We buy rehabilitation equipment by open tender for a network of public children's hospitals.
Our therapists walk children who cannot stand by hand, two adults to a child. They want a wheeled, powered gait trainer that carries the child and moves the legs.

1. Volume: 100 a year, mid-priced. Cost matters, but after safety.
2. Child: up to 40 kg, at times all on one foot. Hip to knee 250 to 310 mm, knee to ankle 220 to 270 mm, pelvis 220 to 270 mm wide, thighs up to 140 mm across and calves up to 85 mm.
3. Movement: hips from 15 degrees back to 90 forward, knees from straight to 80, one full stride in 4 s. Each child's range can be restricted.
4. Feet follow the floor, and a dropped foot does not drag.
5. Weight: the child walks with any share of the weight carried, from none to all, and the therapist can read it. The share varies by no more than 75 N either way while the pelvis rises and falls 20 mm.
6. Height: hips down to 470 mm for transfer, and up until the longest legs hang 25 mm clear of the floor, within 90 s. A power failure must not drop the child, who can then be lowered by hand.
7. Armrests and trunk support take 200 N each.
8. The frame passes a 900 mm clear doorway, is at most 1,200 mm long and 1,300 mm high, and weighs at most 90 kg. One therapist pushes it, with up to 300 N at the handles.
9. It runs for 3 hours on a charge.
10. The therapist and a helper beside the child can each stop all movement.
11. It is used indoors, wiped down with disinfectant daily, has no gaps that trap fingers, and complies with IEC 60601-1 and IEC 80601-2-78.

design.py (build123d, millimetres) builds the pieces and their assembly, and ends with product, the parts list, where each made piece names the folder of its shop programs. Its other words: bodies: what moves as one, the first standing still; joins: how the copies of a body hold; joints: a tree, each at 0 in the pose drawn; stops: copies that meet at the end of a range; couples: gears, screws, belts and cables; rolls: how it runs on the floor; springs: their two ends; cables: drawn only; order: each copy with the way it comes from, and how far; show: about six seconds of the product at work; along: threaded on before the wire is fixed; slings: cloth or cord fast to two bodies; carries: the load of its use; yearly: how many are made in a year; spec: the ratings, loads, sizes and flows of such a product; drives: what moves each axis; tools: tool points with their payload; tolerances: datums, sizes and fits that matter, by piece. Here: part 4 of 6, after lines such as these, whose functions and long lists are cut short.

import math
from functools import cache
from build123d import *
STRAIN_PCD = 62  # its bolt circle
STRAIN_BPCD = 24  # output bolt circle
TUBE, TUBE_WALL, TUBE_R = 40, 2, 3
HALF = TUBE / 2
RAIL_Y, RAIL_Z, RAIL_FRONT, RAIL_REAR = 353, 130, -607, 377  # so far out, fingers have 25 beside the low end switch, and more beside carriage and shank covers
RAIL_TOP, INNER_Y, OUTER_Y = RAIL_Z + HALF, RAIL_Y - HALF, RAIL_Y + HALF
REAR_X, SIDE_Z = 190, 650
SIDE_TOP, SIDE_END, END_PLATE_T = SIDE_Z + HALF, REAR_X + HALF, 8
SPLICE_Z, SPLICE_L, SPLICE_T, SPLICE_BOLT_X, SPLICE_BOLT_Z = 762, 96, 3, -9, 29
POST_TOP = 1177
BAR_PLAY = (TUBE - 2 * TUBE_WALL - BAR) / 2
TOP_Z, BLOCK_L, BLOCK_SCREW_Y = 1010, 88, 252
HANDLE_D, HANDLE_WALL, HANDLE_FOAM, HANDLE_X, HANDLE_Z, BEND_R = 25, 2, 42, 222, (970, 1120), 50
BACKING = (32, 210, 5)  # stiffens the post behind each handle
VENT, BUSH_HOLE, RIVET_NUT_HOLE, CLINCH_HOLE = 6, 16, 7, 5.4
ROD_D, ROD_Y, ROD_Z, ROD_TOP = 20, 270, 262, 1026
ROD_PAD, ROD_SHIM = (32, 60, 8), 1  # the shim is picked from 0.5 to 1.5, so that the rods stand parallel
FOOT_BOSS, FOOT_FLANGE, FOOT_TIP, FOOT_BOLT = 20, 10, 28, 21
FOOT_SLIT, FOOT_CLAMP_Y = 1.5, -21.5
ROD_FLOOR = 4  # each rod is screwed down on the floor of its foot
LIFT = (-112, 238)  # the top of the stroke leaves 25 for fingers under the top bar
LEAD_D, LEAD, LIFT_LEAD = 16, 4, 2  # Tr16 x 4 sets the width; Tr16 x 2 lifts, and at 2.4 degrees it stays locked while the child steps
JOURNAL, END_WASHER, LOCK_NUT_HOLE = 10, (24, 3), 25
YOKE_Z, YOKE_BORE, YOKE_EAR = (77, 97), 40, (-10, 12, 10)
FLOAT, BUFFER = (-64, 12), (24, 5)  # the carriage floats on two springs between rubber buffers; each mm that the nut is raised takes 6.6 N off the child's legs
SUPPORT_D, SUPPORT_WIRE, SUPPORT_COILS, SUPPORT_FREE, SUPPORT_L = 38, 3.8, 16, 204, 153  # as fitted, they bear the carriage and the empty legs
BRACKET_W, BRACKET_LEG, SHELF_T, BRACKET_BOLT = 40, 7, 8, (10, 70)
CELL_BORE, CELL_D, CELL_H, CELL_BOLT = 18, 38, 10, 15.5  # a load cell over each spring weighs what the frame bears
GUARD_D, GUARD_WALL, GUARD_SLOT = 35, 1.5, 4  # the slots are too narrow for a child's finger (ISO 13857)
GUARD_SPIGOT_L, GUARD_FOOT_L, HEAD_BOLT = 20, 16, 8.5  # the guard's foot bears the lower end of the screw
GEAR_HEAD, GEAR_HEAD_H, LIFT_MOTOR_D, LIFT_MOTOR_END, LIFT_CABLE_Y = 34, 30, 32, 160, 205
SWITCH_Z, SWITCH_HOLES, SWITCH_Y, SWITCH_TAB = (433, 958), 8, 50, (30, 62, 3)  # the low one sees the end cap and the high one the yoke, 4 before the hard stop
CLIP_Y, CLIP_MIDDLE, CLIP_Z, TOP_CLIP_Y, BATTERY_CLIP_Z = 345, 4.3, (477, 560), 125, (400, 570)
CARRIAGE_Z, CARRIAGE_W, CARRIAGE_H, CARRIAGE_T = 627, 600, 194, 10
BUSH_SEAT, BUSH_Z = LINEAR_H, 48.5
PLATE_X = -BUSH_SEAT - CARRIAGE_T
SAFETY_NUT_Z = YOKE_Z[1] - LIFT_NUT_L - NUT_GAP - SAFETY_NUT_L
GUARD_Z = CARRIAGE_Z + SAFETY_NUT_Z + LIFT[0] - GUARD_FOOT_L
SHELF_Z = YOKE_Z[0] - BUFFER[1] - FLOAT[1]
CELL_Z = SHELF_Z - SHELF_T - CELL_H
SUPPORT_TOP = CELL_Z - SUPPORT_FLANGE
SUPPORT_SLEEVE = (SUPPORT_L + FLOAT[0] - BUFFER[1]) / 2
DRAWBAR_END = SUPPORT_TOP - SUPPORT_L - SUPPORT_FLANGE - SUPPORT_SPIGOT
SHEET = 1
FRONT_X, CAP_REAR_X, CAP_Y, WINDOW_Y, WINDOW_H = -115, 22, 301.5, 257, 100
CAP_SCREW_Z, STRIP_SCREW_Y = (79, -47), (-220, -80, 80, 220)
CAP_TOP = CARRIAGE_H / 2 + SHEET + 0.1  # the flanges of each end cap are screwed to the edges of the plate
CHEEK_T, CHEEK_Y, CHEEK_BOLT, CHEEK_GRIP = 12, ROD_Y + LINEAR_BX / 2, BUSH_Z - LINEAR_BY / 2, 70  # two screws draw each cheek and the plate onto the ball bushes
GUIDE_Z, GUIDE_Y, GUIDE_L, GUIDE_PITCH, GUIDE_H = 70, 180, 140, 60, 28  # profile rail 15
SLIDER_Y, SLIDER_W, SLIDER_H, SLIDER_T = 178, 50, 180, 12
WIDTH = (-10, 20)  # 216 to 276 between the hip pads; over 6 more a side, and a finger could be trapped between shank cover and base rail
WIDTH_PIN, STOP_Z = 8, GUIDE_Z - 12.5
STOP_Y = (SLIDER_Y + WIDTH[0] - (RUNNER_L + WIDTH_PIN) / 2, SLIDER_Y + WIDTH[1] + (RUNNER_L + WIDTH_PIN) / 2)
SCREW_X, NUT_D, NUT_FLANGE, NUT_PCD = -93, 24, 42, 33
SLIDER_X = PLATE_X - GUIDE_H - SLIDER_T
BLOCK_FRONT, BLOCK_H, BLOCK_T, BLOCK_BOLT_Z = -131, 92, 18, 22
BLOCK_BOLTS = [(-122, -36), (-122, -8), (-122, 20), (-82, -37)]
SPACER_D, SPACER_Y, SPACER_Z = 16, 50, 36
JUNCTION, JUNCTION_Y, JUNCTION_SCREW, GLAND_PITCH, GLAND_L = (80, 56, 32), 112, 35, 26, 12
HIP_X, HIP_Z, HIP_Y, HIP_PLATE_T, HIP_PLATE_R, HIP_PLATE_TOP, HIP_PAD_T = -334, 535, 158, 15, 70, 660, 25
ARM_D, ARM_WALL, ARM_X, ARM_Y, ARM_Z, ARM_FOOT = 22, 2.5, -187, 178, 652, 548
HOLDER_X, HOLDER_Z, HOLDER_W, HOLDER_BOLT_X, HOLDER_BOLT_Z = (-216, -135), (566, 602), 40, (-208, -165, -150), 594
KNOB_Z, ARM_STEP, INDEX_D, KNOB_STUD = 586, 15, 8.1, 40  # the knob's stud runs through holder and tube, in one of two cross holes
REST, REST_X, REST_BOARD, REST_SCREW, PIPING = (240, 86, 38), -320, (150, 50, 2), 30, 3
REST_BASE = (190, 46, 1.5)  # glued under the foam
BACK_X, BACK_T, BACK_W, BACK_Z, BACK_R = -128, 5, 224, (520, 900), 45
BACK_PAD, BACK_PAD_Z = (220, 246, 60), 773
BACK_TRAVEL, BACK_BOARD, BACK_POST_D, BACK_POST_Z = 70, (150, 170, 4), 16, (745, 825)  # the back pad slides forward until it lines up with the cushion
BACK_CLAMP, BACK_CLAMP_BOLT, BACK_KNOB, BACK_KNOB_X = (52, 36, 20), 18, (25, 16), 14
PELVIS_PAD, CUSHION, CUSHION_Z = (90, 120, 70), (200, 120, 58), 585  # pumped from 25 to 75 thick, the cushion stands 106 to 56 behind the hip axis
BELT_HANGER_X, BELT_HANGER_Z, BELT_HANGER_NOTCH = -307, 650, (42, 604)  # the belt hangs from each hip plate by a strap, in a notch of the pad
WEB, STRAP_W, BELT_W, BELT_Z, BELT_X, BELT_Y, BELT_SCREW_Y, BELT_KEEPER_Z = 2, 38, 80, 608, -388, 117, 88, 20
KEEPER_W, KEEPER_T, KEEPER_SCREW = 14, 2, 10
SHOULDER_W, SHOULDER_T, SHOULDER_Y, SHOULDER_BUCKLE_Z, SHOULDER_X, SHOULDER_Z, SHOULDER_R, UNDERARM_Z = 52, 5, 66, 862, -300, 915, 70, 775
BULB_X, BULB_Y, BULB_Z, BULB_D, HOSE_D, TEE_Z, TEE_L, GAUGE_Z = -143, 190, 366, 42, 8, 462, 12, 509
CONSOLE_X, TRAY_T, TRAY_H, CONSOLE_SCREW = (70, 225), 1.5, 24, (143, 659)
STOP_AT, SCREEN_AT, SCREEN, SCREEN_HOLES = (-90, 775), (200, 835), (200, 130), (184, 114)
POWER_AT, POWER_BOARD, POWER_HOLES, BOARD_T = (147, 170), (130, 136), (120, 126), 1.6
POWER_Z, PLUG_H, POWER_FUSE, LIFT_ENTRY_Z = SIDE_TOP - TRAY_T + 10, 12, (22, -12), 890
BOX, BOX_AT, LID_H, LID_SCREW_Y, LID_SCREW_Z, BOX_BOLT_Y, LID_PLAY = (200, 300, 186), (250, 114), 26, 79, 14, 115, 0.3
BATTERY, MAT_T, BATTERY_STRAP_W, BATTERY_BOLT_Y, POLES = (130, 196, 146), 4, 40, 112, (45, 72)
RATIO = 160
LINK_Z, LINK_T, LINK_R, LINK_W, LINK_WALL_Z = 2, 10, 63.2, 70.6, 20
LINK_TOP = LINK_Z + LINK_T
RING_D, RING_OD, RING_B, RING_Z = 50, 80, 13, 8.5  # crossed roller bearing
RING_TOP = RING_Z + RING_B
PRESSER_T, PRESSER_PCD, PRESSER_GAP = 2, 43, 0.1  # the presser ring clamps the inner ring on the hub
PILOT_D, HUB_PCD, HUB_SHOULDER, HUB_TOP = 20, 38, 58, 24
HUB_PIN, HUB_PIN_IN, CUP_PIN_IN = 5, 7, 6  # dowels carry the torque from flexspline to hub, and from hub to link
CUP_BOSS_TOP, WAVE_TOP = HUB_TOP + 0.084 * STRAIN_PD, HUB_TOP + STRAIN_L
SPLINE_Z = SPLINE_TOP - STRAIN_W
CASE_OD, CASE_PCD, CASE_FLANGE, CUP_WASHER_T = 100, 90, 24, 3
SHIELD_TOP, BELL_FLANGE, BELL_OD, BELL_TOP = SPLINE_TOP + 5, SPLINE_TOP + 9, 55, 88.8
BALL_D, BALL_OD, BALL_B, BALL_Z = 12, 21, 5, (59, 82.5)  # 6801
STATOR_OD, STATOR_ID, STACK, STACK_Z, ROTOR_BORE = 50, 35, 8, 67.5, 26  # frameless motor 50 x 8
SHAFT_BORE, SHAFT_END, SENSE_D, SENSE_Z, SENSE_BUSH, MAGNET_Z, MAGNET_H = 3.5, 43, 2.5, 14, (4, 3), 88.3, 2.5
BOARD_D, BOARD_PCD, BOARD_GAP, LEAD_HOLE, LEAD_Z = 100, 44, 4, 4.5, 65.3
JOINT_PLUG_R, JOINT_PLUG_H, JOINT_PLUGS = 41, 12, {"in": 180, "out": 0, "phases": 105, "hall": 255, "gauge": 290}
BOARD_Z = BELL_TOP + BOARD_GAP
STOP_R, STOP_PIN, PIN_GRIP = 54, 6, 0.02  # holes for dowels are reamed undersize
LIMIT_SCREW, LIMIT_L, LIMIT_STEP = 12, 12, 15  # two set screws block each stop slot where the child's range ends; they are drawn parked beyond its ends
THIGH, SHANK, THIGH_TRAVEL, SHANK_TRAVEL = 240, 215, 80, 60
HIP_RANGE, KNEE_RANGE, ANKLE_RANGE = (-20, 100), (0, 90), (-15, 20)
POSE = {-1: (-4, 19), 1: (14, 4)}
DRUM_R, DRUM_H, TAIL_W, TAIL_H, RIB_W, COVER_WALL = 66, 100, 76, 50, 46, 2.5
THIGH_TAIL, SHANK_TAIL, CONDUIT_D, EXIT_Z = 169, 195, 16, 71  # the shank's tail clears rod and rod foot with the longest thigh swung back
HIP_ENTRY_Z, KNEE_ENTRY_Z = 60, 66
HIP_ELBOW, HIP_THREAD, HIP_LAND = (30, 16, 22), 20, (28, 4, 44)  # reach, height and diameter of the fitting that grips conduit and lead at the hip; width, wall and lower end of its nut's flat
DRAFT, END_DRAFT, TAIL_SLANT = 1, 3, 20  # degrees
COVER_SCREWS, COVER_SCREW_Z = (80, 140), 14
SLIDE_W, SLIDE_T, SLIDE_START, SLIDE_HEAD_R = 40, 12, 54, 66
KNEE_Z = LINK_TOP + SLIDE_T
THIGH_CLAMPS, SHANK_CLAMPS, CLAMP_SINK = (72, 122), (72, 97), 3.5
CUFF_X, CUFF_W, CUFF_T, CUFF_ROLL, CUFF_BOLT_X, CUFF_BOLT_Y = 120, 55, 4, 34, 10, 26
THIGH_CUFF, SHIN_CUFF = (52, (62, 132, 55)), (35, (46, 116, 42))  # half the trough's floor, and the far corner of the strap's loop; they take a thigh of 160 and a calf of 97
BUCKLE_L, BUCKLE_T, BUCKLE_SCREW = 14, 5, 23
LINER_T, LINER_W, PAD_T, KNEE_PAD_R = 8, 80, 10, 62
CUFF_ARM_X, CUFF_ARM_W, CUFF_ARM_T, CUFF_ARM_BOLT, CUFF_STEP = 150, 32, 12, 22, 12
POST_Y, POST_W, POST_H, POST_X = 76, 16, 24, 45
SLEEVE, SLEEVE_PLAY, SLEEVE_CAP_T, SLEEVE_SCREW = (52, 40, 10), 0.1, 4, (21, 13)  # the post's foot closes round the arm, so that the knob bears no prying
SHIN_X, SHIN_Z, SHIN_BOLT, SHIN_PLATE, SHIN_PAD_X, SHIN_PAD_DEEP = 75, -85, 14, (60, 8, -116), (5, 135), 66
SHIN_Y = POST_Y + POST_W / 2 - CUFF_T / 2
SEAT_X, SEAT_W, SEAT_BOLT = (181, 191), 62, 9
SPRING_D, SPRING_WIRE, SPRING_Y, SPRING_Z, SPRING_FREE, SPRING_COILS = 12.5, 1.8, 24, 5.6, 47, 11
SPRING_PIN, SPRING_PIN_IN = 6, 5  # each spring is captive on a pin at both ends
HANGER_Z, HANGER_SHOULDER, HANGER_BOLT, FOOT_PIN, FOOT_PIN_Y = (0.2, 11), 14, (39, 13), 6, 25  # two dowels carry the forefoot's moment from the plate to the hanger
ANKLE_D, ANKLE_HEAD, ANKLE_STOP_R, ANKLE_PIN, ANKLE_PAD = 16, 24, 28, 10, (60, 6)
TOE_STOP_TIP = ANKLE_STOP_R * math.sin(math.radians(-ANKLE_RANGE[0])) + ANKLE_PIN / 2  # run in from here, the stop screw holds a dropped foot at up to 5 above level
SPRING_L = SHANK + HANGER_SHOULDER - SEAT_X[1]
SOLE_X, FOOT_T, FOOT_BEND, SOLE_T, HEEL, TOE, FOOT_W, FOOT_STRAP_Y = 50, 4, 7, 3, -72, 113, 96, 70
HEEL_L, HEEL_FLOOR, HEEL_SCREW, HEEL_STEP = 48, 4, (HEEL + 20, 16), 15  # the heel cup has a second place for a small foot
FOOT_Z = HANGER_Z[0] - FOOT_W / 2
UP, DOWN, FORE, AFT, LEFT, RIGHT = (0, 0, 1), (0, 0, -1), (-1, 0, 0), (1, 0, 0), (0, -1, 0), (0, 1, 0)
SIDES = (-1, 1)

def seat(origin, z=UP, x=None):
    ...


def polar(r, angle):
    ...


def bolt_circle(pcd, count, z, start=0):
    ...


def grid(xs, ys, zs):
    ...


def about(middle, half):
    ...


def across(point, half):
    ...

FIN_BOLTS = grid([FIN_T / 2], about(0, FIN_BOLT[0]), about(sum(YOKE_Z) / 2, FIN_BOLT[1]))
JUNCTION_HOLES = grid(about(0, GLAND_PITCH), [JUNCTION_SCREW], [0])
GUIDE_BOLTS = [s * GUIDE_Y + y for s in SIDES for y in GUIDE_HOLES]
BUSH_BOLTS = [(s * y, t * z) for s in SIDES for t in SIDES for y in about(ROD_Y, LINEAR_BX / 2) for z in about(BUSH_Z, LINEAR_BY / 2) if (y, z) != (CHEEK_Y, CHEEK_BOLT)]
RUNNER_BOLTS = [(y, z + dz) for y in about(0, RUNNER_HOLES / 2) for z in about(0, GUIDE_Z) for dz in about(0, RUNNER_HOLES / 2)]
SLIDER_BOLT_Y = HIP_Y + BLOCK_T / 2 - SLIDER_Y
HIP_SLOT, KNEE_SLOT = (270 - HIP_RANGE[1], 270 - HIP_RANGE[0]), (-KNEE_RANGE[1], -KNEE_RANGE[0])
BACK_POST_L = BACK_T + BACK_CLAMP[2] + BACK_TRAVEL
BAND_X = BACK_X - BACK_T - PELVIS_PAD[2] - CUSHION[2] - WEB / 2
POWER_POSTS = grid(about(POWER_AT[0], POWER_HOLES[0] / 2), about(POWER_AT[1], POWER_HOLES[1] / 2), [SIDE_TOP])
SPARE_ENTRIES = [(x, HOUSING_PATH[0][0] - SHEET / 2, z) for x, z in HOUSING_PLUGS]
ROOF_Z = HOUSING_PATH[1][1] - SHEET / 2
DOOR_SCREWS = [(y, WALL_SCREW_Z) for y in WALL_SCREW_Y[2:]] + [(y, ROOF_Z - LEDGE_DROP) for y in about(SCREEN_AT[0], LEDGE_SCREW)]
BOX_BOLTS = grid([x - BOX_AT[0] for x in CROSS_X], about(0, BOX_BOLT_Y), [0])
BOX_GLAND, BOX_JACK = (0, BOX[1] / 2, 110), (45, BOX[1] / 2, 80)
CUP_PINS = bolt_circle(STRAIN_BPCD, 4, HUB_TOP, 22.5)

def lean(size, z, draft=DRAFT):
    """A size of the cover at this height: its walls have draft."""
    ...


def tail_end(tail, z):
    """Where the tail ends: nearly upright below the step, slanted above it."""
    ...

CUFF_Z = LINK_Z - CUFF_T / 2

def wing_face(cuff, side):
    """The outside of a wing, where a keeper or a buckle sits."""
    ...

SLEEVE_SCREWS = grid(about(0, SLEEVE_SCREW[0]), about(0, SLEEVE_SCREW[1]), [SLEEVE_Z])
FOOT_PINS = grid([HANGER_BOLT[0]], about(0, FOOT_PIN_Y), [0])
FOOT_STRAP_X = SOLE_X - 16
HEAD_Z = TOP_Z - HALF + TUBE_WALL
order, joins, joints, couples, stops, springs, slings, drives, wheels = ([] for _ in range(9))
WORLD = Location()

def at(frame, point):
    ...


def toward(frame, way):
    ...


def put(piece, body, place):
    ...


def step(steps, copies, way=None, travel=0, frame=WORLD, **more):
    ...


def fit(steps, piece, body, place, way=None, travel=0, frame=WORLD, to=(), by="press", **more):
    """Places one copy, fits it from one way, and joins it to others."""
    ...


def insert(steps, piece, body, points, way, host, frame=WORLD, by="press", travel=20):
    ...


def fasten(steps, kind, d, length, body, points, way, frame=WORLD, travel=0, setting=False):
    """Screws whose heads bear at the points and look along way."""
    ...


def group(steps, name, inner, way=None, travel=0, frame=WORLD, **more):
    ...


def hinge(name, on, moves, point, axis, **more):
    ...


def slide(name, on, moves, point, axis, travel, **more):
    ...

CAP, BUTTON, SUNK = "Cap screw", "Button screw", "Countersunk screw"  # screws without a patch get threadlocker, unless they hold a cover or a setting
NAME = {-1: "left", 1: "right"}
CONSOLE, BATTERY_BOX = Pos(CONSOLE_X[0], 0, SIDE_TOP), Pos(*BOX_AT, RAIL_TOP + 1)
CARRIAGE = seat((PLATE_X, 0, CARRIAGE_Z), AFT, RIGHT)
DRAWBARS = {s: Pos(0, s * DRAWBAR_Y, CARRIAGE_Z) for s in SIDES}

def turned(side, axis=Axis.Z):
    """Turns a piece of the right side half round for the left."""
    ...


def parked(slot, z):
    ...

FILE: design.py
def lay_out_carriage():
    steps, runners, hip_plates = [], {-1: [], 1: []}, {}
    plate = fit(steps, "Carriage plate", "carriage", CARRIAGE)
    step(steps, [put("Ball bush", "carriage", seat((-BUSH_SEAT, y, z), AFT, RIGHT)) for y in about(0, ROD_Y) for z in about(CARRIAGE_Z, BUSH_Z)], AFT, 20)
    fasten(steps, SUNK, 6, 20, "carriage", [(*bolt, 0) for bolt in BUSH_BOLTS], DOWN, CARRIAGE)
    for z in about(CARRIAGE_Z, GUIDE_Z):
        step(steps, [put("Profile rail", "carriage", seat((PLATE_X, y, z), FORE, RIGHT)) for y in about(0, GUIDE_Y)], FORE, 30)
        fasten(steps, CAP, 4, 16, "carriage", grid([PLATE_X - 9.7], GUIDE_BOLTS, [z]), FORE, travel=24)
        for s in SIDES:
            runners[s].append(fit(steps, "Rail block", f"{NAME[s]} pelvis", seat((PLATE_X, s * SLIDER_Y, z), FORE, RIGHT), (0, s, 0), 170))
    pins = {(s, k): insert(steps, "Width stop pin", "carriage", grid([s * y], about(0, STOP_Z), [CARRIAGE_T - 0.5]), DOWN, plate, CARRIAGE) for s in SIDES for k, y in enumerate(STOP_Y)}
    for s in SIDES:
        body, out, inner = f"{NAME[s]} pelvis", (0, s, 0), []
        fit(inner, "Nut block", body, seat((SCREW_X, s * (HIP_Y + BLOCK_T / 2) + BLOCK_T / 2, CARRIAGE_Z), LEFT, AFT))
        fit(inner, "Slider plate", body, seat((PLATE_X - GUIDE_H, s * SLIDER_Y, CARRIAGE_Z), FORE, out), AFT, 20)
        fasten(inner, CAP, 6, 25, body, grid([PLATE_X - GUIDE_H], [s * (SLIDER_Y + SLIDER_BOLT_Y)], about(CARRIAGE_Z, BLOCK_BOLT_Z)), AFT)
        hip_plates[s] = fit(inner, "Hip plate", body, seat((HIP_X, s * (HIP_Y - HIP_PLATE_T / 2) + HIP_PLATE_T / 2, HIP_Z), LEFT, AFT), (0, -s, 0), 30)
        fasten(inner, CAP, 6, 30, body, [(x, s * (HIP_Y + BLOCK_T), CARRIAGE_Z + z) for x, z in BLOCK_BOLTS], out)
        fasten(inner, "Set screw", LIMIT_SCREW, LIMIT_L, body, [(HIP_X + x, s * (HIP_Y - LIMIT_L), HIP_Z + z) for x, z, _ in parked(HIP_SLOT, 0)], (0, -s, 0))
        group(steps, f"{NAME[s]} slider", inner, FORE, 30)
        fasten(steps, CAP, 4, 16, body, [(SLIDER_X, s * SLIDER_Y + y, CARRIAGE_Z + z) for y, z in RUNNER_BOLTS], FORE)
    axis = (SCREW_X, 0, CARRIAGE_Z)
    screw = fit(steps, "Width screw", "width screw", seat(axis, RIGHT, UP), RIGHT, 640)
    hinge("width screw", "carriage", "width screw", axis, RIGHT, range=[w * 360 / LEAD for w in WIDTH])
    for s in SIDES:
        body, out, face = f"{NAME[s]} pelvis", (0, s, 0), seat((SCREW_X, s * (HIP_Y + BLOCK_T), CARRIAGE_Z), (0, s, 0), AFT)
        nut = fit(steps, "Width nut", body, WORLD, UP, 190, face)
        fasten(steps, CAP, 4, 16, body, bolt_circle(NUT_PCD, 4, 6, 45), UP, face)
        slide(f"{NAME[s]} width", "carriage", body, at(face, (0, 0, 0)), out, WIDTH)
        couples.append({"follows": f"{NAME[s]} width", "drive": "width screw", "ratio": LEAD / 360, "between": [nut, screw], "unit": True})
        stops.extend({"joint": f"{NAME[s]} width", "at": end, "between": [runners[s][1], pins[s, k][1]]} for k, end in enumerate(WIDTH))
        inner = []
        cheek = fit(inner, "Carriage cheek", "carriage", seat((SCREW_X, s * CHEEK_Y + CHEEK_T / 2, CARRIAGE_Z), LEFT, AFT))
        insert(inner, "Width screw bush", "carriage", [(SCREW_X, s * (CHEEK_Y - CHEEK_T / 2), CARRIAGE_Z)], (0, -s, 0), cheek)
        group(steps, f"{NAME[s]} cheek", inner, out, 60)
        fasten(steps, CAP, 6, 90, "carriage", grid([s * CHEEK_Y], about(0, CHEEK_BOLT), [-CHEEK_GRIP]), DOWN, CARRIAGE)
        fit(steps, f"{NAME[s].title()} end cap", "carriage", Pos(FRONT_X, s * (CAP_Y + SHEET), CARRIAGE_Z), out, 80)
        fasten(steps, BUTTON, 5, 10, "carriage", grid([FRONT_X], [s * CHEEK_Y], [CARRIAGE_Z + z for z in CAP_SCREW_Z]), FORE)
        for up in SIDES:
            fasten(steps, BUTTON, 4, 8, "carriage", [(PLATE_X + CARRIAGE_T / 2, s * ROD_Y, CARRIAGE_Z + up * CAP_TOP)], (0, 0, up))
    fit(steps, "Handwheel", "width screw", seat((SCREW_X, CAP_Y + 3, CARRIAGE_Z), RIGHT, UP), RIGHT, 40)
    fasten(steps, "Set screw", 6, 8, "width screw", [(SCREW_X, CAP_Y + 13, CARRIAGE_Z + 12)], UP)
    spacers = grid(about(0, SPACER_Y), about(0, SPACER_Z), [0])
    step(steps, [put("Back spacer", "carriage", CARRIAGE * seat(p, DOWN)) for p in spacers], FORE, 110)
    fasten(steps, SUNK, 8, 25, "carriage", [(x, y, CARRIAGE_T) for x, y, _ in spacers], UP, CARRIAGE)
    for s in SIDES:
        inner = []
        fit(inner, "Spring bracket", "carriage", DRAWBARS[s])
        fit(inner, "Load cell", "carriage", Pos(0, 0, CELL_Z), DOWN, 20, DRAWBARS[s])
        fasten(inner, BUTTON, 3, 12, "carriage", grid([0], about(0, CELL_BOLT), [SHELF_Z]), UP, DRAWBARS[s])
        group(steps, f"{NAME[s]} spring bracket", inner, AFT, 30)
        fasten(steps, SUNK, 6, 16, "carriage", grid([BRACKET_LEG - BUSH_SEAT], about(0, BRACKET_BOLT[0]), [BRACKET_BOLT[1]]), AFT, DRAWBARS[s])
    fit(steps, "Junction box", "carriage", Pos(JUNCTION_Y, 0, CARRIAGE_T), UP, 20, CARRIAGE)
    fasten(steps, BUTTON, 4, 12, "carriage", [(JUNCTION_Y + x, y, CARRIAGE_T + 3) for x, y, _ in JUNCTION_HOLES], UP, CARRIAGE)
    group(order, "carriage", steps, UP, 680)
    return hip_plates


def lay_out_rods():
    for s in SIDES:
        foot, face = Pos(0, s * ROD_Y, ROD_Z + FOOT_BOSS / 2) * turned(s), INNER_Y - ROD_PAD[2] - ROD_Y
        fit(order, "Rod shim", "frame", seat((0, face, 0), LEFT, AFT), LEFT, 30, foot)
        clamp = fit(order, "Rod foot", "frame", WORLD, LEFT, 30, foot)
        fasten(order, CAP, 6, 20, "frame", grid([0], [face - ROD_SHIM - FOOT_FLANGE], about(0, FOOT_BOLT)), LEFT, foot)
        fit(order, "Guide rod", "frame", Pos(0, s * ROD_Y, ROD_Z + ROD_FLOOR), UP, 950, to=[clamp], by="clamp")
        fasten(order, BUTTON, 8, 20, "frame", [(0, s * ROD_Y, ROD_Z)], DOWN)
        fasten(order, CAP, 5, 30, "frame", [(ROD_PAD[0] / 2, FOOT_CLAMP_Y, 0)], AFT, foot)


def through_post(side, points, way, backing=0):
    """Screws inside an upper post, and the plugs of the holes that they go in by."""
    fasten(order, BUTTON, 8, 20, "frame", [tuple(Vector(point) - Vector(way) * (TUBE - TUBE_WALL - backing)) for point in points], way, travel=65)
    insert(order, "Hole plug", "frame", points, way, f"{NAME[side].title()} upper post-1", by="snap")


def screw_on_switch(steps, face, piece="End switch"):
    fit(steps, piece, "frame", WORLD, UP, 20, face)
    fasten(steps, BUTTON, 3, 6, "frame", grid(about(0, SWITCH_HOLES), [0], [3]), UP, face, travel=60)


def lay_out_support(s, buffer):
    """The carriage stands on a spring, and the spring on the lower end of a drawbar."""
    axis, foot = DRAWBARS[s], SUPPORT_TOP - SUPPORT_L
    upper = fit(order, "Spring guide", "carriage", seat((0, 0, SUPPORT_TOP), DOWN), DOWN, 180, axis)
    spring = fit(order, "Support spring", "carriage", seat((0, 0, SUPPORT_TOP), DOWN), DOWN, 180, axis)
    lower = fit(order, "Float buffer", "lift nut", Pos(0, 0, foot + SUPPORT_SLEEVE), DOWN, 70, axis, to=[f"Drawbar-{SIDES.index(s) + 1}"])
    fit(order, "Spring guide", "lift nut", Pos(0, 0, foot), DOWN, 60, axis)
    fit(order, "End washer", "lift nut", seat((0, 0, DRAWBAR_END), DOWN), DOWN, 20, axis)
    fasten(order, BUTTON, 6, 16, "lift nut", [(0, 0, DRAWBAR_END - END_WASHER[1])], DOWN, axis)
    springs.append({"copy": spring, "from": ["carriage", at(axis, (0, 0, SUPPORT_TOP))], "to": ["lift nut", at(axis, (0, 0, foot))]})
    stops.extend({"joint": "float", "at": end, "between": pair} for end, pair in zip(FLOAT, ([upper, lower], [f"Spring bracket-{SIDES.index(s) + 1}", buffer])))


def lay_out_top():
    steps, under, level = [], TOP_Z - HALF, Pos(0, 0, CARRIAGE_Z)
    bar = fit(steps, "Top bar", "frame", Pos(0, 0, TOP_Z))
    fit(steps, "Switch tab", "frame", seat((HALF, SWITCH_Y, SWITCH_Z[1]), AFT, RIGHT), AFT, 20, to=[bar], by="weld")
    screw_on_switch(steps, seat((HALF, SWITCH_Y, SWITCH_Z[1]), FORE, RIGHT))
    fit(steps, "Cable clip", "frame", seat((HALF, TOP_CLIP_Y, TOP_Z), AFT, UP), AFT, 15, to=[bar], by="glue")
    motor, output = put("Lift motor", "frame", Pos(0, 0, HEAD_Z)), put("Lift motor output", "lift screw", Pos(0, 0, HEAD_Z))
    step(steps, [motor, output], RIGHT, 363)
    fit(steps, "Guard spigot", "frame", Pos(0, 0, under - GUARD_SPIGOT_L), DOWN, 20)
    fasten(steps, CAP, 4, 30, "frame", grid(about(0, HEAD_BOLT), about(0, HEAD_BOLT), [under - GUARD_SPIGOT_L]), DOWN)
    guard = fit(steps, "Guard tube", "frame", Pos(0, 0, under), DOWN, 40)
    screw, nut = put("Lift screw", "lift screw", Pos(0, 0, HEAD_Z)), put("Lift nut", "lift nut", level)
    safety_nut = put("Safety nut", "lift nut", Pos(0, 0, CARRIAGE_Z + SAFETY_NUT_Z))
    step(steps, [screw, nut, safety_nut], DOWN, 540)
    inner = []
    foot = fit(inner, "Guard foot", "frame", Pos(0, 0, GUARD_Z))
    insert(inner, "Lift screw bush", "frame", [(0, 0, GUARD_Z)], DOWN, foot)
    group(steps, "guard foot", inner, DOWN, 30)
    fit(steps, "Lock nut M10", "lift screw", Pos(0, 0, HEAD_Z + GEAR_HEAD_H + 1), UP, 20)
    insert(steps, "Nut cap", "frame", [(0, 0, TOP_Z + HALF)], UP, bar, by="snap")
    insert(steps, "Snap bush", "frame", [(HALF, LIFT_CABLE_Y, TOP_Z)], AFT, bar)
    for s in SIDES:
        fasten(steps, BUTTON, 4, 8, "frame", [(0, s * GUARD_D / 2, under - GUARD_SPIGOT_L / 2)], (0, s, 0))
        fasten(steps, BUTTON, 4, 8, "frame", [(s * GUARD_D / 2, 0, GUARD_Z + GUARD_FOOT_L / 2)], (s, 0, 0))
        fit(steps, "Bar block", "frame", Pos(0, s * ROD_Y, TOP_Z + BAR_PLAY) * turned(s), (0, s, 0), 98)
        fasten(steps, BUTTON, 6, 12, "frame", [(0, s * BLOCK_SCREW_Y, TOP_Z + HALF)], UP)
    inner, buffers = [], {}
    fit(inner, "Lift yoke", "lift nut", level)
    for s in SIDES:
        drawbar = fit(inner, "Drawbar", "lift nut", Pos(0, 0, DRAWBAR_END), DOWN, 20, DRAWBARS[s])
        fasten(inner, SUNK, 6, 35, "lift nut", [(0, 0, YOKE_Z[1])], UP, DRAWBARS[s])
        buffers[s] = fit(inner, "Float buffer", "lift nut", Pos(0, 0, YOKE_Z[0] - BUFFER[1]), DOWN, 210, DRAWBARS[s], to=[drawbar])
    group(steps, "yoke", inner, AFT, 40)
    fasten(steps, CAP, 5, 12, "lift nut", [(-x, y, z) for x, y, z in FIN_BOLTS], FORE, level)
    group(order, "top bar", steps, UP, 680)
    for s in SIDES:
        lay_out_support(s, buffers[s])
    seated = {f"{NAME[s]} {joint}": 80 - POSE[s][k] for k, joint in enumerate(("hip", "knee")) for s in SIDES}
    slide("lift", "frame", "lift nut", [0, 0, CARRIAGE_Z], UP, LIFT, after=seated)  # its lowest part is for a child who sits; the lowering ends when the load cells read less than the empty carriage
    slide("float", "lift nut", "carriage", [0, 0, CARRIAGE_Z], UP, FLOAT, after={"lift": 150}, holds_by="load")
    stops.extend({"joint": "lift", "at": end, "between": pair} for end, pair in zip(LIFT, ([safety_nut, foot], [nut, guard])))
    hinge("lift screw", "frame", "lift screw", [0, 0, TOP_Z], UP)
    couples.append({"follows": "lift screw", "drive": "lift", "ratio": -360 / LIFT_LEAD, "between": [screw, nut], "unit": True})
    drives.append({"joint": "lift", "by": [motor, output], "rated": 1500, "peak": 2500, "speed": 5})  # 1.65 N m lifts 1500 N at a friction of 0.1
    for s in SIDES:
        through_post(s, [(0, s * OUTER_Y, TOP_Z + BAR_PLAY)], (0, s, 0))
        fit(order, "Carriage strip", "carriage", Pos(FRONT_X, 0, CARRIAGE_Z) * turned(s, Axis.X) * Pos(0, 0, CARRIAGE_H / 2 + SHEET), path=[[0, 0, s * 8], [-30, 0, 0], [0, 0, s * 60]])
        fasten(order, BUTTON, 4, 8, "carriage", grid([PLATE_X + CARRIAGE_T / 2], STRIP_SCREW_Y, [CARRIAGE_Z + s * (CARRIAGE_H / 2 + SHEET)]), (0, 0, s))


def lay_out_upper_posts():
    for s in SIDES:
        y, out, side = s * RAIL_Y, (0, s, 0), NAME[s].title()
        low, high = ([(SPLICE_BOLT_X, s * (OUTER_Y + SPLICE_T), z)] for z in about(SPLICE_Z, SPLICE_BOLT_Z))
        fit(order, "Splice spigot", "frame", Pos(0, y + s * BAR_PLAY, SPLICE_Z) * turned(-s, Axis.X), UP, 400)
        inner = []
        upper = fit(inner, f"{side} upper post", "frame", Pos(0, y, SPLICE_Z))
        fit(inner, "Handle backing", "frame", seat((HALF - TUBE_WALL - BACKING[2], y, HANDLE_Z[0]), AFT, RIGHT), UP, 240, to=[upper], by="weld")  # TIG, through the post's open top
        group(order, f"{NAME[s]} upper post", inner, UP, 300)
        fit(order, "Splice plate", "frame", seat((0, s * OUTER_Y, SPLICE_Z), out, AFT), out, 20)
        fasten(order, BUTTON, 8, 20, "frame", low + high, out)
        fit(order, "Post plug", "frame", Pos(0, y, POST_TOP), UP, 30, to=[upper])
        inner = []
        handle = fit(inner, "Handle", "frame", Pos(HALF, y, HANDLE_Z[0]))
        insert(inner, "Tube insert M8", "frame", grid([HALF + 20], [y], HANDLE_Z), FORE, handle, by="weld", travel=30)
        fit(inner, "Handle foam", "frame", Pos(HALF, y, HANDLE_Z[0]), to=[handle], along=handle)
        group(order, f"{NAME[s]} handle", inner, AFT, 30)
        through_post(s, grid([-HALF], [y], HANDLE_Z), FORE, BACKING[2])
    screw_on_switch(order, seat((0, INNER_Y, SWITCH_Z[0]), LEFT, AFT), "Low end switch")
    for z in CLIP_Z:
        fit(order, "Cable clip", "frame", seat((HALF, CLIP_Y, z), AFT, RIGHT), AFT, 15, to=["Right post-1"], by="glue")
    for z in BATTERY_CLIP_Z:
        fit(order, "Cable clip", "frame", seat((REAR_X, INNER_Y, z), LEFT, AFT), LEFT, 15, to=["Rear post-2"], by="glue")


def lay_out_drive(steps, name, link_copy, frame, upper_frame, body, upper):
    """One joint drive on its link; the hub and the flexspline belong to the link above."""
    rotor = f"{name} rotor"
    own = lambda where, piece, way=None, travel=0, place=WORLD, **more: fit(where, piece, body, place, way, travel, frame, **more)
    held = lambda where, piece, way=None, travel=0, place=WORLD, **more: fit(where, piece, upper, place, way, travel, upper_frame, **more)
    spun = lambda where, piece, way=None, travel=0, place=WORLD, **more: fit(where, piece, rotor, place, way, travel, frame, **more)

    def ball_bearing(z):
        return [put("Rotor bearing inner ring", rotor, frame * Pos(0, 0, z)), put("Rotor bearing outer ring", body, frame * Pos(0, 0, z))]

    own(steps, "Stop pin", DOWN, 20, Pos(STOP_R, 0, LINK_TOP - 16.5), to=[link_copy])
    own(steps, "Shaft seal", DOWN, 12, Pos(0, 0, LINK_Z + 0.2), to=[link_copy])
    inner = []
    hub = held(inner, "Output hub")
    races = [put("Output bearing inner ring", upper, upper_frame * Pos(0, 0, RING_Z)), put("Output bearing outer ring", body, frame * Pos(0, 0, RING_Z))]
    step(inner, races, UP, 30, frame)
    held(inner, "Presser ring", UP, 16, Pos(0, 0, RING_TOP))
    fasten(inner, SUNK, 3, 8, upper, bolt_circle(PRESSER_PCD, 6, RING_TOP + PRESSER_T), UP, upper_frame)
    insert(inner, "Hub dowel", upper, bolt_circle(HUB_PCD, 2, HUB_PIN_IN), DOWN, hub, upper_frame)
    insert(inner, "Cup dowel", upper, [(x, y, z - CUP_PIN_IN) for x, y, z in CUP_PINS], UP, hub, upper_frame)
    group(steps, f"{name} hub", inner, UP, 30, frame)
    housing = own(steps, "Gear housing", UP, 25)
    fasten(steps, CAP, 4, 20, body, bolt_circle(CASE_PCD, 8, CASE_FLANGE, 22.5), UP, frame)
    own(steps, "Strain gauge", (*polar(1, JOINT_PLUGS["gauge"]), 0), 15, Rot(0, 0, JOINT_PLUGS["gauge"]), to=[housing], by="glue")
    cup = held(steps, "Flexspline", UP, 40, Pos(0, 0, SPLINE_Z))
    held(steps, "Cup washer", UP, 35, Pos(0, 0, CUP_BOSS_TOP))
    fasten(steps, CAP, 3, 16, upper, bolt_circle(STRAIN_BPCD, 8, CUP_BOSS_TOP + CUP_WASHER_T), UP, upper_frame)
    own(steps, "Circular spline", UP, 20, Pos(0, 0, SPLINE_Z))
    rod = held(steps, "Sensor rod", UP, 45, Pos(0, 0, SENSE_Z), to=[hub], by="glue")
    motor, inner = [], []
    shield = own(motor, "Bearing shield")
    shaft = spun(inner, "Rotor shaft")
    spun(inner, "Sensor rod bush", UP, 8, Pos(0, 0, BALL_Z[1] + BALL_B), to=[shaft])
    magnets = spun(inner, "Motor rotor", DOWN, 40, to=[shaft], by="glue")
    low, high = (ball_bearing(z) for z in BALL_Z)
    step(inner, low, DOWN, 30, frame)
    step(inner, high, UP, 15, frame)
    joins.extend([[low[0], shaft, "press"], [high[0], shaft, "press"], [low[1], shield, "glue"]])
    group(motor, f"{name} shaft", inner, UP, 30, frame)
    spun(motor, "Key", path=[toward(frame, (0, 2, 0)), toward(frame, (0, 0, -20))], to=[shaft])
    wave = spun(motor, "Wave generator", DOWN, 20, Pos(0, 0, SPLINE_Z))
    spun(motor, "Shaft circlip", DOWN, 8, Pos(0, 0, SPLINE_Z), to=[shaft], by="snap")
    own(motor, "Wave washer", UP, 8, Pos(0, 0, BALL_Z[1] + BALL_B))
    inner = []
    bell = own(inner, "Motor bell")
    stator = [put("Motor stator", body, frame), put("Motor windings", body, frame)]
    step(inner, stator, DOWN, 30, frame)
    joins.extend([[stator[0], bell, "glue"], [high[1], bell, "glue"]])
    group(motor, f"{name} stator", inner, UP, 40, frame)
    group(steps, f"{name} motor", motor, UP, 55, frame)
    fasten(steps, CAP, 3, 25, body, bolt_circle(STRAIN_PCD, 12, BELL_FLANGE), UP, frame)
    held(steps, "Sensor magnet", UP, 8, Pos(0, 0, MAGNET_Z), to=[rod], by="glue")  # with a retainer that lets go by hand, for service
    step(steps, [put("Board spacer", body, frame * Pos(*p)) for p in bolt_circle(BOARD_PCD, 4, BELL_TOP, 45)], UP, 8, frame)
    own(steps, "Joint board", UP, 25, Pos(0, 0, BOARD_Z + BOARD_T) * Rot(180, 0, 0))
    fasten(steps, BUTTON, 3, 10, body, bolt_circle(BOARD_PCD, 4, BOARD_Z + BOARD_T, 45), UP, frame)
    axis = RIGHT if "hip" in name else LEFT
    hinge(rotor, body, rotor, at(frame, (0, 0, STACK_Z)), axis)
    couples.append({"follows": rotor, "drive": name, "ratio": RATIO, "between": [wave, cup], "unit": True})
    drives.append({"joint": name, "by": [stator[0], magnets], "rated": 26, "peak": 70, "speed": 120})  # 0.25 and 0.7 N m x 160 x 0.65


def limb(side, origin, angle):
    """x runs down a limb that is swung forward by the angle, z outward."""
    down, forward = polar(1, angle)
    return seat(origin, (0, side, 0), (-forward, 0, -down))


KNEE_ENTRY = (-lean(DRUM_R, KNEE_ENTRY_Z - BUSH_HOLE / 2), 0, KNEE_ENTRY_Z)
PELVIS = {s: limb(s, (HIP_X, s * HIP_Y, HIP_Z), 0) for s in SIDES}
THIGHS = {s: limb(s, (HIP_X, s * HIP_Y, HIP_Z), POSE[s][0]) for s in SIDES}
SHANKS = {s: limb(s, at(THIGHS[s], (THIGH, 0, KNEE_Z)), POSE[s][0] - POSE[s][1]) for s in SIDES}


def hip_entry(s):
    """Where the conduit enters the thigh cover, with x to the rear."""
    along, up = polar(1, 180 - DRAFT)
    return THIGHS[s] * seat((-lean(DRUM_R, HIP_ENTRY_Z), 0, HIP_ENTRY_Z), (along, 0, up), (0, -s, 0))


def knee_exit(s):
    """Where the knee's cable leaves the thigh cover, with x to the rear."""
    along, up = polar(1, TAIL_SLANT)
    return THIGHS[s] * seat((tail_end(THIGH_TAIL, EXIT_Z), 0, EXIT_Z), (along, 0, up), (0, -s, 0))


def keep(steps, body, face, screw=8):
    """Clamps webbing to a face that is 4 thick or more."""
    fit(steps, "Strap keeper", body, Pos(0, 0, WEB), UP, 15, face)
    fasten(steps, BUTTON, 4, screw, body, across((0, 0, WEB + KEEPER_T), KEEPER_SCREW), UP, face)


def buckle_up(steps, body, face):
    fit(steps, "Cam buckle", body, WORLD, UP, 15, face)
    fasten(steps, BUTTON, 3, 8, body, across((0, 0, BUCKLE_T), BUCKLE_SCREW), UP, face)


def strap_up(steps, body, frame, strap, anchor, buckle):
    buckle_up(steps, body, frame * buckle)
    fit(steps, strap, body, WORLD, frame=frame, in_place="threaded")
    keep(steps, body, frame * anchor)

def lay_out_foot(s, steps):
    """The shank slide with its ankle and foot."""
    name, inner, seat_x = NAME[s], [], sum(SEAT_X) / 2 - SHANK
    body, lower, frame = f"{name} foot", f"{name} lower shank", SHANKS[s] * Pos(SHANK, 0, 0)
    slide_copy = fit(steps, "Shank slide", lower, Pos(0, 0, LINK_TOP), frame=frame)
    pin = fit(steps, "Ankle stop pin", lower, Pos(ANKLE_STOP_R, 0, KNEE_Z - 20), UP, 25, frame, to=[slide_copy])
    insert(steps, "Ankle bush", lower, [(0, 0, LINK_TOP)], DOWN, slide_copy, frame)
    plate = fit(inner, f"{name.title()} footplate", body, WORLD, frame=frame)
    middle = frame * Pos(0, 0, sum(HANGER_Z) / 2) * turned(s, Axis.X)
    hanger = fit(inner, "Ankle hanger", body, WORLD, (0, 0, s), 20, middle)
    insert(inner, "Foot dowel", body, [(x, y, HANGER_Z[0] - FOOT_T) for x, y, _ in FOOT_PINS], UP, hanger, frame)
    fasten(inner, BUTTON, 6, 12, body, grid([HANGER_BOLT[0]], about(0, HANGER_BOLT[1]), [HANGER_Z[0] - FOOT_T]), DOWN, frame)
    axle = fit(inner, "Ankle axle", body, WORLD, DOWN, 30, frame, to=[hanger])
    insert(inner, "Short spring pin", body, grid([HANGER_SHOULDER + SPRING_PIN_IN], about(0, SPRING_Y), [SPRING_Z]), FORE, hanger, frame)
    toe_stop, = fasten(inner, "Set screw", 6, 35, body, [(ANKLE_STOP_R, TOE_STOP_TIP + 35, 0)], RIGHT, middle)
    fit(inner, "Nut M6", body, seat((ANKLE_STOP_R, SEAT_W / 2, 0), RIGHT, AFT), RIGHT, 20, middle)
    tread = frame * seat((SOLE_X, 0, FOOT_Z), FORE, (0, s, 0))
    fit(inner, "Heel cup", body, WORLD, frame=tread, path=[toward(tread, (0, 0, 5)), toward(tread, (-70, 0, 0))])
    fasten(inner, SUNK, 4, 8, body, grid([HEEL_SCREW[0]], about(0, HEEL_SCREW[1]), [HEEL_FLOOR]), UP, tread)
    strap_up(inner, body, frame * Pos(0, s * FOOT_STRAP_Y, 0), "Foot strap", seat((FOOT_STRAP_X, 0, HANGER_Z[0]), UP, RIGHT), seat((FOOT_STRAP_X, 0, HANGER_Z[0] - FOOT_W), DOWN, RIGHT))
    fit(inner, "Sole", body, Pos(0, 0, -FOOT_T - SOLE_T), DOWN, 10, tread, to=[plate], by="glue")
    fit(inner, "Ankle pad", body, Pos(0, 0, HANGER_Z[0] - FOOT_T - ANKLE_PAD[1]), FORE, 70, frame, to=[axle], by="glue")
    group(steps, body, inner, DOWN, 30, frame)
    fit(steps, "End washer", body, Pos(0, 0, KNEE_Z + 0.1), UP, 10, frame)
    fasten(steps, BUTTON, 6, 16, body, [(0, 0, KNEE_Z + 0.1 + END_WASHER[1])], UP, frame)
    for y in about(0, SPRING_Y):
        start = SEAT_X[1] - SHANK
        spring = fit(steps, "Ankle spring", lower, seat((start, y, SPRING_Z), AFT), FORE, 30, frame)
        springs.append({"copy": spring, "from": [lower, at(frame, (start, y, SPRING_Z))], "to": [body, at(frame, (start + SPRING_L, y, SPRING_Z))]})
    inner = []
    bar = fit(inner, "Spring seat", lower, Pos(seat_x, 0, 0), frame=frame)
    insert(inner, "Long spring pin", lower, grid([SEAT_X[0] - SHANK], about(0, SPRING_Y), [SPRING_Z]), AFT, bar, frame)
    group(steps, f"{name} spring seat", inner, FORE, 30, frame)
    fasten(steps, BUTTON, 4, 20, lower, grid([seat_x], about(0, SEAT_BOLT), [KNEE_Z]), UP, frame)
    hinge(f"{name} ankle", lower, body, at(frame, (0, 0, SPRING_Z)), RIGHT, range=list(ANKLE_RANGE), after={"lift": 150})
    stops.extend({"joint": f"{name} ankle", "at": end, "between": [stop, pin]} for end, stop in zip(ANKLE_RANGE, (toe_stop, hanger)))


def lay_out_leg(s):
    name, (hip, knee), thigh_frame, shank_frame = NAME[s], POSE[s], THIGHS[s], SHANKS[s]
    pelvis, thigh, lower_thigh, shank, lower_shank = (f"{name} {part}" for part in ("pelvis", "thigh", "lower thigh", "shank", "lower shank"))
    knee_frame, leg, below = thigh_frame * Pos(THIGH, 0, KNEE_Z), [], []
    along = lambda frame, x: frame * Pos(x, 0, 0) * turned(s)

    def cover_up(piece, body, frame, knee_lead):
        inner = []
        copy = fit(inner, piece, body, frame)
        fit(inner, "Cable elbow", body, WORLD, UP, 20, knee_lead, to=[copy])
        if body == thigh:
            fit(inner, "Conduit elbow", body, WORLD, UP, 20, hip_entry(s))
            fit(inner, "Conduit elbow nut", body, Pos(0, 0, -HIP_LAND[1] - 4), DOWN, 20, hip_entry(s))
        group(leg, f"{body} cover", inner, UP, 110, frame)
        for way in (LEFT, RIGHT):
            fasten(leg, SUNK, 3, 10, body, grid(COVER_SCREWS, [way[1] * TAIL_W / 2], [COVER_SCREW_Z]), way, frame)

    def clamp(steps, joint, link_copy, on, moves, frame, places, travel):
        screws = fasten(steps, BUTTON, 6, 16, moves, grid(places, [0], [LINK_Z + CLAMP_SINK]), DOWN, frame, setting=True)
        slide(joint, on, moves, at(frame, (places[0], 0, LINK_TOP)), toward(frame, AFT), (0, travel), holds_by=[screws[0], link_copy], after={"lift": 150})
        stops.extend({"joint": joint, "at": end, "between": [screw, link_copy]} for end, screw in zip((0, travel), screws))

    hinge(f"{name} hip", pelvis, thigh, at(thigh_frame, (0, 0, RING_Z)), RIGHT, range=[end - hip for end in HIP_RANGE])
    thigh_link = fit(leg, "Thigh link", thigh, thigh_frame)
    lay_out_drive(leg, f"{name} hip", thigh_link, thigh_frame, PELVIS[s], thigh, pelvis)
    cover_up("Thigh cover", thigh, thigh_frame, knee_exit(s))
    shank_link = fit(below, "Shank link", shank, shank_frame)
    hinge(f"{name} knee", lower_thigh, shank, at(shank_frame, (0, 0, RING_Z)), LEFT, range=[end - knee for end in KNEE_RANGE])
    lay_out_drive(below, f"{name} knee", shank_link, shank_frame, knee_frame, shank, lower_thigh)
    thigh_slide = fit(below, "Thigh slide", lower_thigh, Pos(0, 0, -SLIDE_T / 2) * turned(s, Axis.X) * Pos(0, 0, -SLIDE_T / 2), DOWN, 20, knee_frame)
    fasten(below, BUTTON, 5, 20, lower_thigh, bolt_circle(HUB_PCD, 6, -SLIDE_T, 30), DOWN, knee_frame)
    fasten(below, "Set screw", LIMIT_SCREW, LIMIT_L, lower_thigh, [(x, s * y, z) for x, y, z in parked(KNEE_SLOT, -SLIDE_T)], DOWN, knee_frame)
    inner = []
    lay_out_foot(s, inner)
    group(below, lower_shank, inner, frame=shank_frame, path=[toward(shank_frame, (0, 0, 0.5)), toward(shank_frame, (140, 0, 0))])
    clamp(below, f"{name} shank length", shank_link, shank, lower_shank, shank_frame, SHANK_CLAMPS, SHANK_TRAVEL)
    fit(below, "Cuff arm", shank, Pos(CUFF_ARM_X, 0, LINK_Z - CUFF_ARM_T / 2) * turned(s, Axis.X), DOWN, 20, shank_frame)
    fasten(below, BUTTON, 5, 20, shank, grid(about(CUFF_ARM_X, CUFF_ARM_BOLT), about(0, CUFF_BOLT_Y), [LINK_Z - CUFF_ARM_T]), DOWN, shank_frame)
    group(leg, f"{name} lower leg", below, frame=thigh_frame, path=[toward(thigh_frame, (0, 0, 0.5)), toward(thigh_frame, (180, 0, 0))])
    clamp(leg, f"{name} thigh length", thigh_link, thigh, lower_thigh, thigh_frame, THIGH_CLAMPS, THIGH_TRAVEL)
    cover_up("Shank cover", shank, shank_frame, shank_frame * seat(KNEE_ENTRY, FORE, (0, -s, 0)))
    fit(leg, "Knee pad", lower_thigh, Pos(0, 0, -SLIDE_T - PAD_T), DOWN, 20, knee_frame, to=[thigh_slide], by="glue")
    cuff, halves = along(thigh_frame, CUFF_X) * seat((0, 0, CUFF_Z), DOWN, FORE), []
    for half in (cuff * turned(k) for k in SIDES):
        halves.append(fit(leg, "Thigh shell", thigh, WORLD, UP, 40, half))
        fasten(leg, SUNK, 5, 12, thigh, across((0, CUFF_BOLT_Y, CUFF_T / 2), CUFF_BOLT_X), UP, half)
    strap_up(leg, thigh, cuff, "Thigh strap", *(wing_face(THIGH_CUFF, k) for k in SIDES))
    for piece, half in zip(("Thigh liner", "Front liner"), halves):
        fit(leg, piece, thigh, Pos(-s * (LINER_W - CUFF_W) / 2, 0, 0), (s, 0, 0), 120, cuff, to=[half], by="glue")
    inner, frame, front = [], along(shank_frame, SHIN_X), POST_Y + POST_W / 2 + SHIN_PLATE[1]
    cuff = frame * seat((0, SHIN_Y, SHIN_Z), LEFT, FORE)
    shell = fit(inner, "Shin shell", shank, cuff)
    fit(inner, "Shin pad", shank, Pos(s * (SHIN_X - sum(SHIN_PAD_X) / 2), 0, 0), FORE, 120, cuff, to=[shell], by="glue")
    strap_up(inner, shank, cuff, "Calf strap", *(wing_face(SHIN_CUFF, k) for k in SIDES))
    fit(inner, "Shin plate", shank, seat((0, front, 0), LEFT, AFT), RIGHT, 20, frame)
    step(inner, [put("Washer M4", shank, frame * seat(p, RIGHT)) for p in across((0, front, SHIN_Z), SHIN_BOLT)], RIGHT, 10, frame)
    fasten(inner, BUTTON, 4, 12, shank, across((0, front + 0.8, SHIN_Z), SHIN_BOLT), RIGHT, frame, setting=True)
    foot = shank_frame * Pos(0, s * POST_Y, LINK_Z)
    fit(inner, "Cuff post", shank, WORLD, UP, 40, foot)
    fasten(inner, BUTTON, 6, 20, shank, across((0, front, LINK_Z + POST_H / 2), SHIN_BOLT), RIGHT, frame)
    fit(inner, "Sleeve cap", shank, Pos(CUFF_ARM_X, 0, 0), AFT, 60, foot)
    fasten(inner, BUTTON, 4, 12, shank, [(CUFF_ARM_X + x, y, z - SLEEVE_CAP_T) for x, y, z in SLEEVE_SCREWS], DOWN, foot)
    group(leg, f"{name} shin cuff", inner, RIGHT, 190, frame)
    fit(leg, "Cuff knob", shank, Pos(CUFF_ARM_X, 0, POST_H), UP, 40, foot)
    group(order, f"{name} leg", leg, path=[[0, s * 7, 0], [-700, 0, 0]])
    fasten(order, BUTTON, 5, 25, pelvis, bolt_circle(HUB_PCD, 6, -HIP_PLATE_T, 30), DOWN, PELVIS[s])


def lay_out_backrest(steps, plate):
    inner, front = [], BACK_X - BACK_T
    board = fit(inner, "Back board", "backrest", seat((front - BACK_BOARD[2], 0, BACK_PAD_Z), AFT, RIGHT))
    posts = [fit(inner, "Backrest post", "backrest", seat((front, 0, z), AFT), AFT, 20) for z in BACK_POST_Z]
    fasten(inner, BUTTON, 6, 16, "backrest", grid([front - BACK_BOARD[2]], [0], BACK_POST_Z), FORE)
    clamps = [fit(steps, "Backrest clamp", "carriage", seat((BACK_X, 0, z), AFT, RIGHT), AFT, 20) for z in BACK_POST_Z]
    fasten(steps, SUNK, 5, 20, "carriage", grid([front], about(0, BACK_CLAMP_BOLT), BACK_POST_Z), FORE)
    knobs = [fit(steps, "Backrest knob", "carriage", Pos(BACK_X + BACK_KNOB_X, 0, z + BACK_POST_D / 2 + BACK_KNOB[1]), UP, 14) for z in BACK_POST_Z]
    group(steps, "backrest", inner, FORE, BACK_POST_L + 5)
    washers = [fit(steps, "End washer", "backrest", seat((front + BACK_POST_L, 0, z), AFT), AFT, 10) for z in BACK_POST_Z]
    fasten(steps, BUTTON, 6, 16, "backrest", grid([front + BACK_POST_L + END_WASHER[1]], [0], BACK_POST_Z), AFT)
    slide("backrest", "carriage", "backrest", [BACK_X, 0, BACK_POST_Z[0]], FORE, (0, BACK_TRAVEL), holds_by=[knobs[0], posts[0]])
    stops.extend({"joint": "backrest", "at": end, "between": pair} for end, pair in zip((0, BACK_TRAVEL), ([board, plate], [washers[0], clamps[0]])))
    return board


def lay_out_harness(hangers):
    """The child sits in the sling, which hangs by the belt from the hip plates; belt and two shoulder loops hold it to the back plate."""
    inner, belts, front, hips = [], [], BACK_X - BACK_T, Pos(HIP_X, 0, HIP_Z)
    plate = fit(inner, "Back plate", "carriage", seat((front, 0, CARRIAGE_Z), AFT, RIGHT))
    board = lay_out_backrest(inner, plate)
    buckle = fit(inner, "Belt buckle", "carriage", seat((BELT_X - 1.5 * WEB, 0, BELT_Z), FORE, RIGHT), FORE, 30)
    for s in SIDES:
        level = lambda z: Pos(BACK_X, 0, z) * turned(s, Axis.X)
        belts.append(fit(inner, "Pelvis belt", "carriage", level(BELT_Z), (0, s, 0), 130))
        strap = fit(inner, "Belt strap", "carriage", level(BELT_Z), to=belts[-1:], by="sew", in_place="threaded")
        joins.extend([[buckle, strap, "clamp"], [hangers[s], strap, "sew"]])
        over = Pos(BACK_X, s * SHOULDER_Y, BACK_Z[1])
        buckle_up(inner, "carriage", seat((BACK_X, s * SHOULDER_Y, SHOULDER_BUCKLE_Z), AFT, RIGHT))
        buckle_up(inner, "carriage", seat((BACK_X, s * BELT_SCREW_Y, UNDERARM_Z), AFT, (0, 0, s)))
        shoulder = fit(inner, "Shoulder strap", "carriage", over, in_place="threaded")
        fit(inner, "Shoulder pad", "carriage", over, (0, s, 0), 60, to=[shoulder], by="sew")
        fit(inner, "Underarm strap", "carriage", level(UNDERARM_Z), to=[shoulder], by="sew", in_place="threaded")
        for z in about(BELT_Z, BELT_KEEPER_Z):
            keep(inner, "carriage", seat((BACK_X, s * BELT_SCREW_Y, z), AFT, UP))
    band_copy = fit(inner, "Seat band", "carriage", Pos(BAND_X, 0, BELT_Z), DOWN, 90, to=belts, by="sew")
    sling = fit(inner, "Seat sling", "carriage", hips, to=[band_copy], by="sew", in_place="threaded")
    joins.append([buckle, sling, "clamp"])
    fit(inner, "Saddle pad", "carriage", hips, RIGHT, 70, to=[sling], by="glue")
    group(order, "harness", inner, path=[[-3, 0, 0], [0, 0, 520]])
    fasten(order, BUTTON, 8, 20, "carriage", grid([front], about(0, SPACER_Y), about(CARRIAGE_Z, SPACER_Z)), FORE)
    pads = [fit(order, "Pelvis pad", "carriage", seat((front, s * (CUSHION[0] - PELVIS_PAD[0]) / 2, CUSHION_Z), FORE, RIGHT), to=[plate], by="glue", path=[[-10, 0, 0], [0, 0, 130], [-300, 0, 0]]) for s in SIDES]
    fit(order, "Air cushion", "carriage", seat((front - PELVIS_PAD[2], 0, CUSHION_Z), FORE, RIGHT), to=pads, by="glue", path=[[0, 0, 200], [0, 300, 0]])
    fit(order, "Back pad", "backrest", seat((front - BACK_BOARD[2], 0, BACK_PAD_Z), FORE, RIGHT), to=[board], by="glue", path=[[-10, 0, 0], [0, 0, -60], [0, 0, 0.1]])


def lay_out_rests(hip_plates):
    holders, hangers = {}, {}
    for s in SIDES:
        body, out, y = f"{NAME[s]} pelvis", (0, s, 0), s * ARM_Y
        holders[s] = fit(order, "Armrest holder", body, Pos(ARM_X, y, HOLDER_Z[0]), out, 30)
        fasten(order, BUTTON, 6, 25, body, grid(HOLDER_BOLT_X, [s * (HIP_Y - HIP_PLATE_T)], [HOLDER_BOLT_Z]), (0, -s, 0))
        inner = []
        tube = fit(inner, "Armrest tube", body, Pos(ARM_X, y, ARM_Z))
        fit(inner, "Pad board", body, Pos(REST_X, y, ARM_Z + ARM_D / 2), UP, 20, to=[tube], by="weld")
        fit(inner, "Arm grip", body, Pos(ARM_X, y, ARM_Z), to=[tube], along=tube)
        insert(inner, "Armrest plug", body, [(ARM_X, y, ARM_FOOT)], DOWN, tube)
        top, pad = Pos(REST_X, y, ARM_Z + ARM_D / 2 + REST_BOARD[2]), []
        base = fit(pad, "Pad base", body, top)
        insert(pad, "Clinch nut M4", body, across((0, 0, REST_BASE[2]), REST_SCREW), UP, base, top)
        fit(pad, "Forearm pad", body, Pos(0, 0, REST_BASE[2]), UP, 20, top, to=[base], by="glue")
        group(inner, f"{NAME[s]} forearm pad", pad, UP, 150)
        fasten(inner, BUTTON, 4, 30, body, across((REST_X, y, ARM_Z - ARM_D / 2), REST_SCREW), DOWN)
        group(order, f"{NAME[s]} armrest", inner, UP, 130)
        face = seat((ARM_X, s * (ARM_Y + HOLDER_W / 2), KNOB_Z), out)
        fit(order, "Washer M8", body, WORLD, UP, 10, face)
        fit(order, "Armrest knob", body, Pos(0, 0, 1.6), UP, KNOB_STUD + 2, face)
        anchor = Pos(BELT_HANGER_X, s * (HIP_Y - HIP_PLATE_T), BELT_HANGER_Z) * turned(s)
        hangers[s] = fit(order, "Belt hanger", body, WORLD, LEFT, 20, anchor)
        keep(order, body, anchor * seat((0, 0, 0), LEFT, AFT), 12)
        slings.append([hangers[s], body, "carriage"])
    for s in SIDES:
        fit(order, "Hip pad", f"{NAME[s]} pelvis", seat((HIP_X, s * (HIP_Y - HIP_PLATE_T - HIP_PAD_T / 2) + HIP_PAD_T / 2, HIP_Z), LEFT, AFT), DOWN, 200, to=[hip_plates[s]], by="glue")
    lay_out_harness(hangers)
    pump = [put(piece, "left pelvis", Pos(BULB_X, -BULB_Y, BULB_Z)) for piece in ("Inflation bulb", "Bulb valve", "Bulb hose")]
    step(order, pump + [put("Cushion gauge", "left pelvis", Pos(BULB_X, -BULB_Y, GAUGE_Z))], DOWN, 30)
    joins.append([pump[2], holders[-1], "press"])


def lay_out_boxes():
    inner, floor = [], SHEET
    box = fit(inner, "Battery box", "frame", BATTERY_BOX)
    insert(inner, "Clinch nut M4", "frame", grid([0], about(0, BATTERY_BOLT_Y), [0]), DOWN, box, BATTERY_BOX, travel=5)
    for s in SIDES:
        wall = fit(inner, "Battery box wall", "frame", seat((s * (BOX[0] / 2 - SHEET), 0, 0), (s, 0, 0), (0, s, 0)), (s, 0, 0), 10, BATTERY_BOX, to=[box], by="weld")
        insert(inner, "Clinch nut M4", "frame", grid([s * (BOX[0] / 2 - SHEET)], about(0, LID_SCREW_Y), [BOX[2] - LID_SCREW_Z]), (-s, 0, 0), wall, BATTERY_BOX, travel=5)
    insert(inner, "Snap bush", "frame", [BOX_GLAND], RIGHT, box, BATTERY_BOX)
    face = BATTERY_BOX * seat(BOX_JACK, RIGHT)
    fit(inner, "Charge socket", "frame", WORLD, UP, 35, face)
    fit(inner, "Charge socket nut", "frame", Pos(0, 0, -SHEET - 3), DOWN, 35, face)
    group(order, "battery box", inner, path=[[0, 0, 5], [260, 0, 0]])
    fasten(order, BUTTON, 5, 16, "frame", [(x, y, floor) for x, y, _ in BOX_BOLTS], UP, BATTERY_BOX, travel=210)
    fit(order, "Battery mat", "frame", Pos(0, 0, floor), UP, 200, BATTERY_BOX, to=[box], by="glue")
    fit(order, "Power board", "frame", Pos(*POWER_AT, POWER_Z), UP, 120)
    fasten(order, BUTTON, 3, 6, "frame", [(x, y, POWER_Z + BOARD_T) for x, y, _ in POWER_POSTS], UP)
    inner = []
    wrap, front_wall = hang_front_wall(inner, "Computer housing", "Housing front wall")
    ledge = fit(inner, "Door ledge", "frame", Pos(CONSOLE_X[1] - SHEET, SCREEN_AT[0], ROOF_Z), AFT, 30, to=[wrap], by="weld")
    insert(inner, "Clinch nut M4", "frame", [(CONSOLE_X[1] - 2 * SHEET, y, z) for y, z in DOOR_SCREWS[2:]], FORE, ledge, travel=5)
    insert(inner, "Snap bush", "frame", [(CONSOLE_X[0], LIFT_CABLE_Y, LIFT_ENTRY_Z)], FORE, front_wall)
    insert(inner, "Blanking plug", "frame", SPARE_ENTRIES, LEFT, wrap, by="snap")
    group(order, "housing", inner, UP, 200)
    screw_wrap(1)


def hang_front_wall(steps, wrap, wall):
    copy = fit(steps, wrap, "frame", CONSOLE)
    return copy, fit(steps, wall, "frame", seat((CONSOLE_X[0], 0, SIDE_TOP), AFT, RIGHT), FORE, 20, to=[copy], by="weld")  # TIG, ground flush


def screw_wrap(side):
    fasten(order, BUTTON, 5, 16, "frame", [(CONSOLE_SCREW[0], side * (OUTER_Y + 1 + SHEET), CONSOLE_SCREW[1])], (0, side, 0))
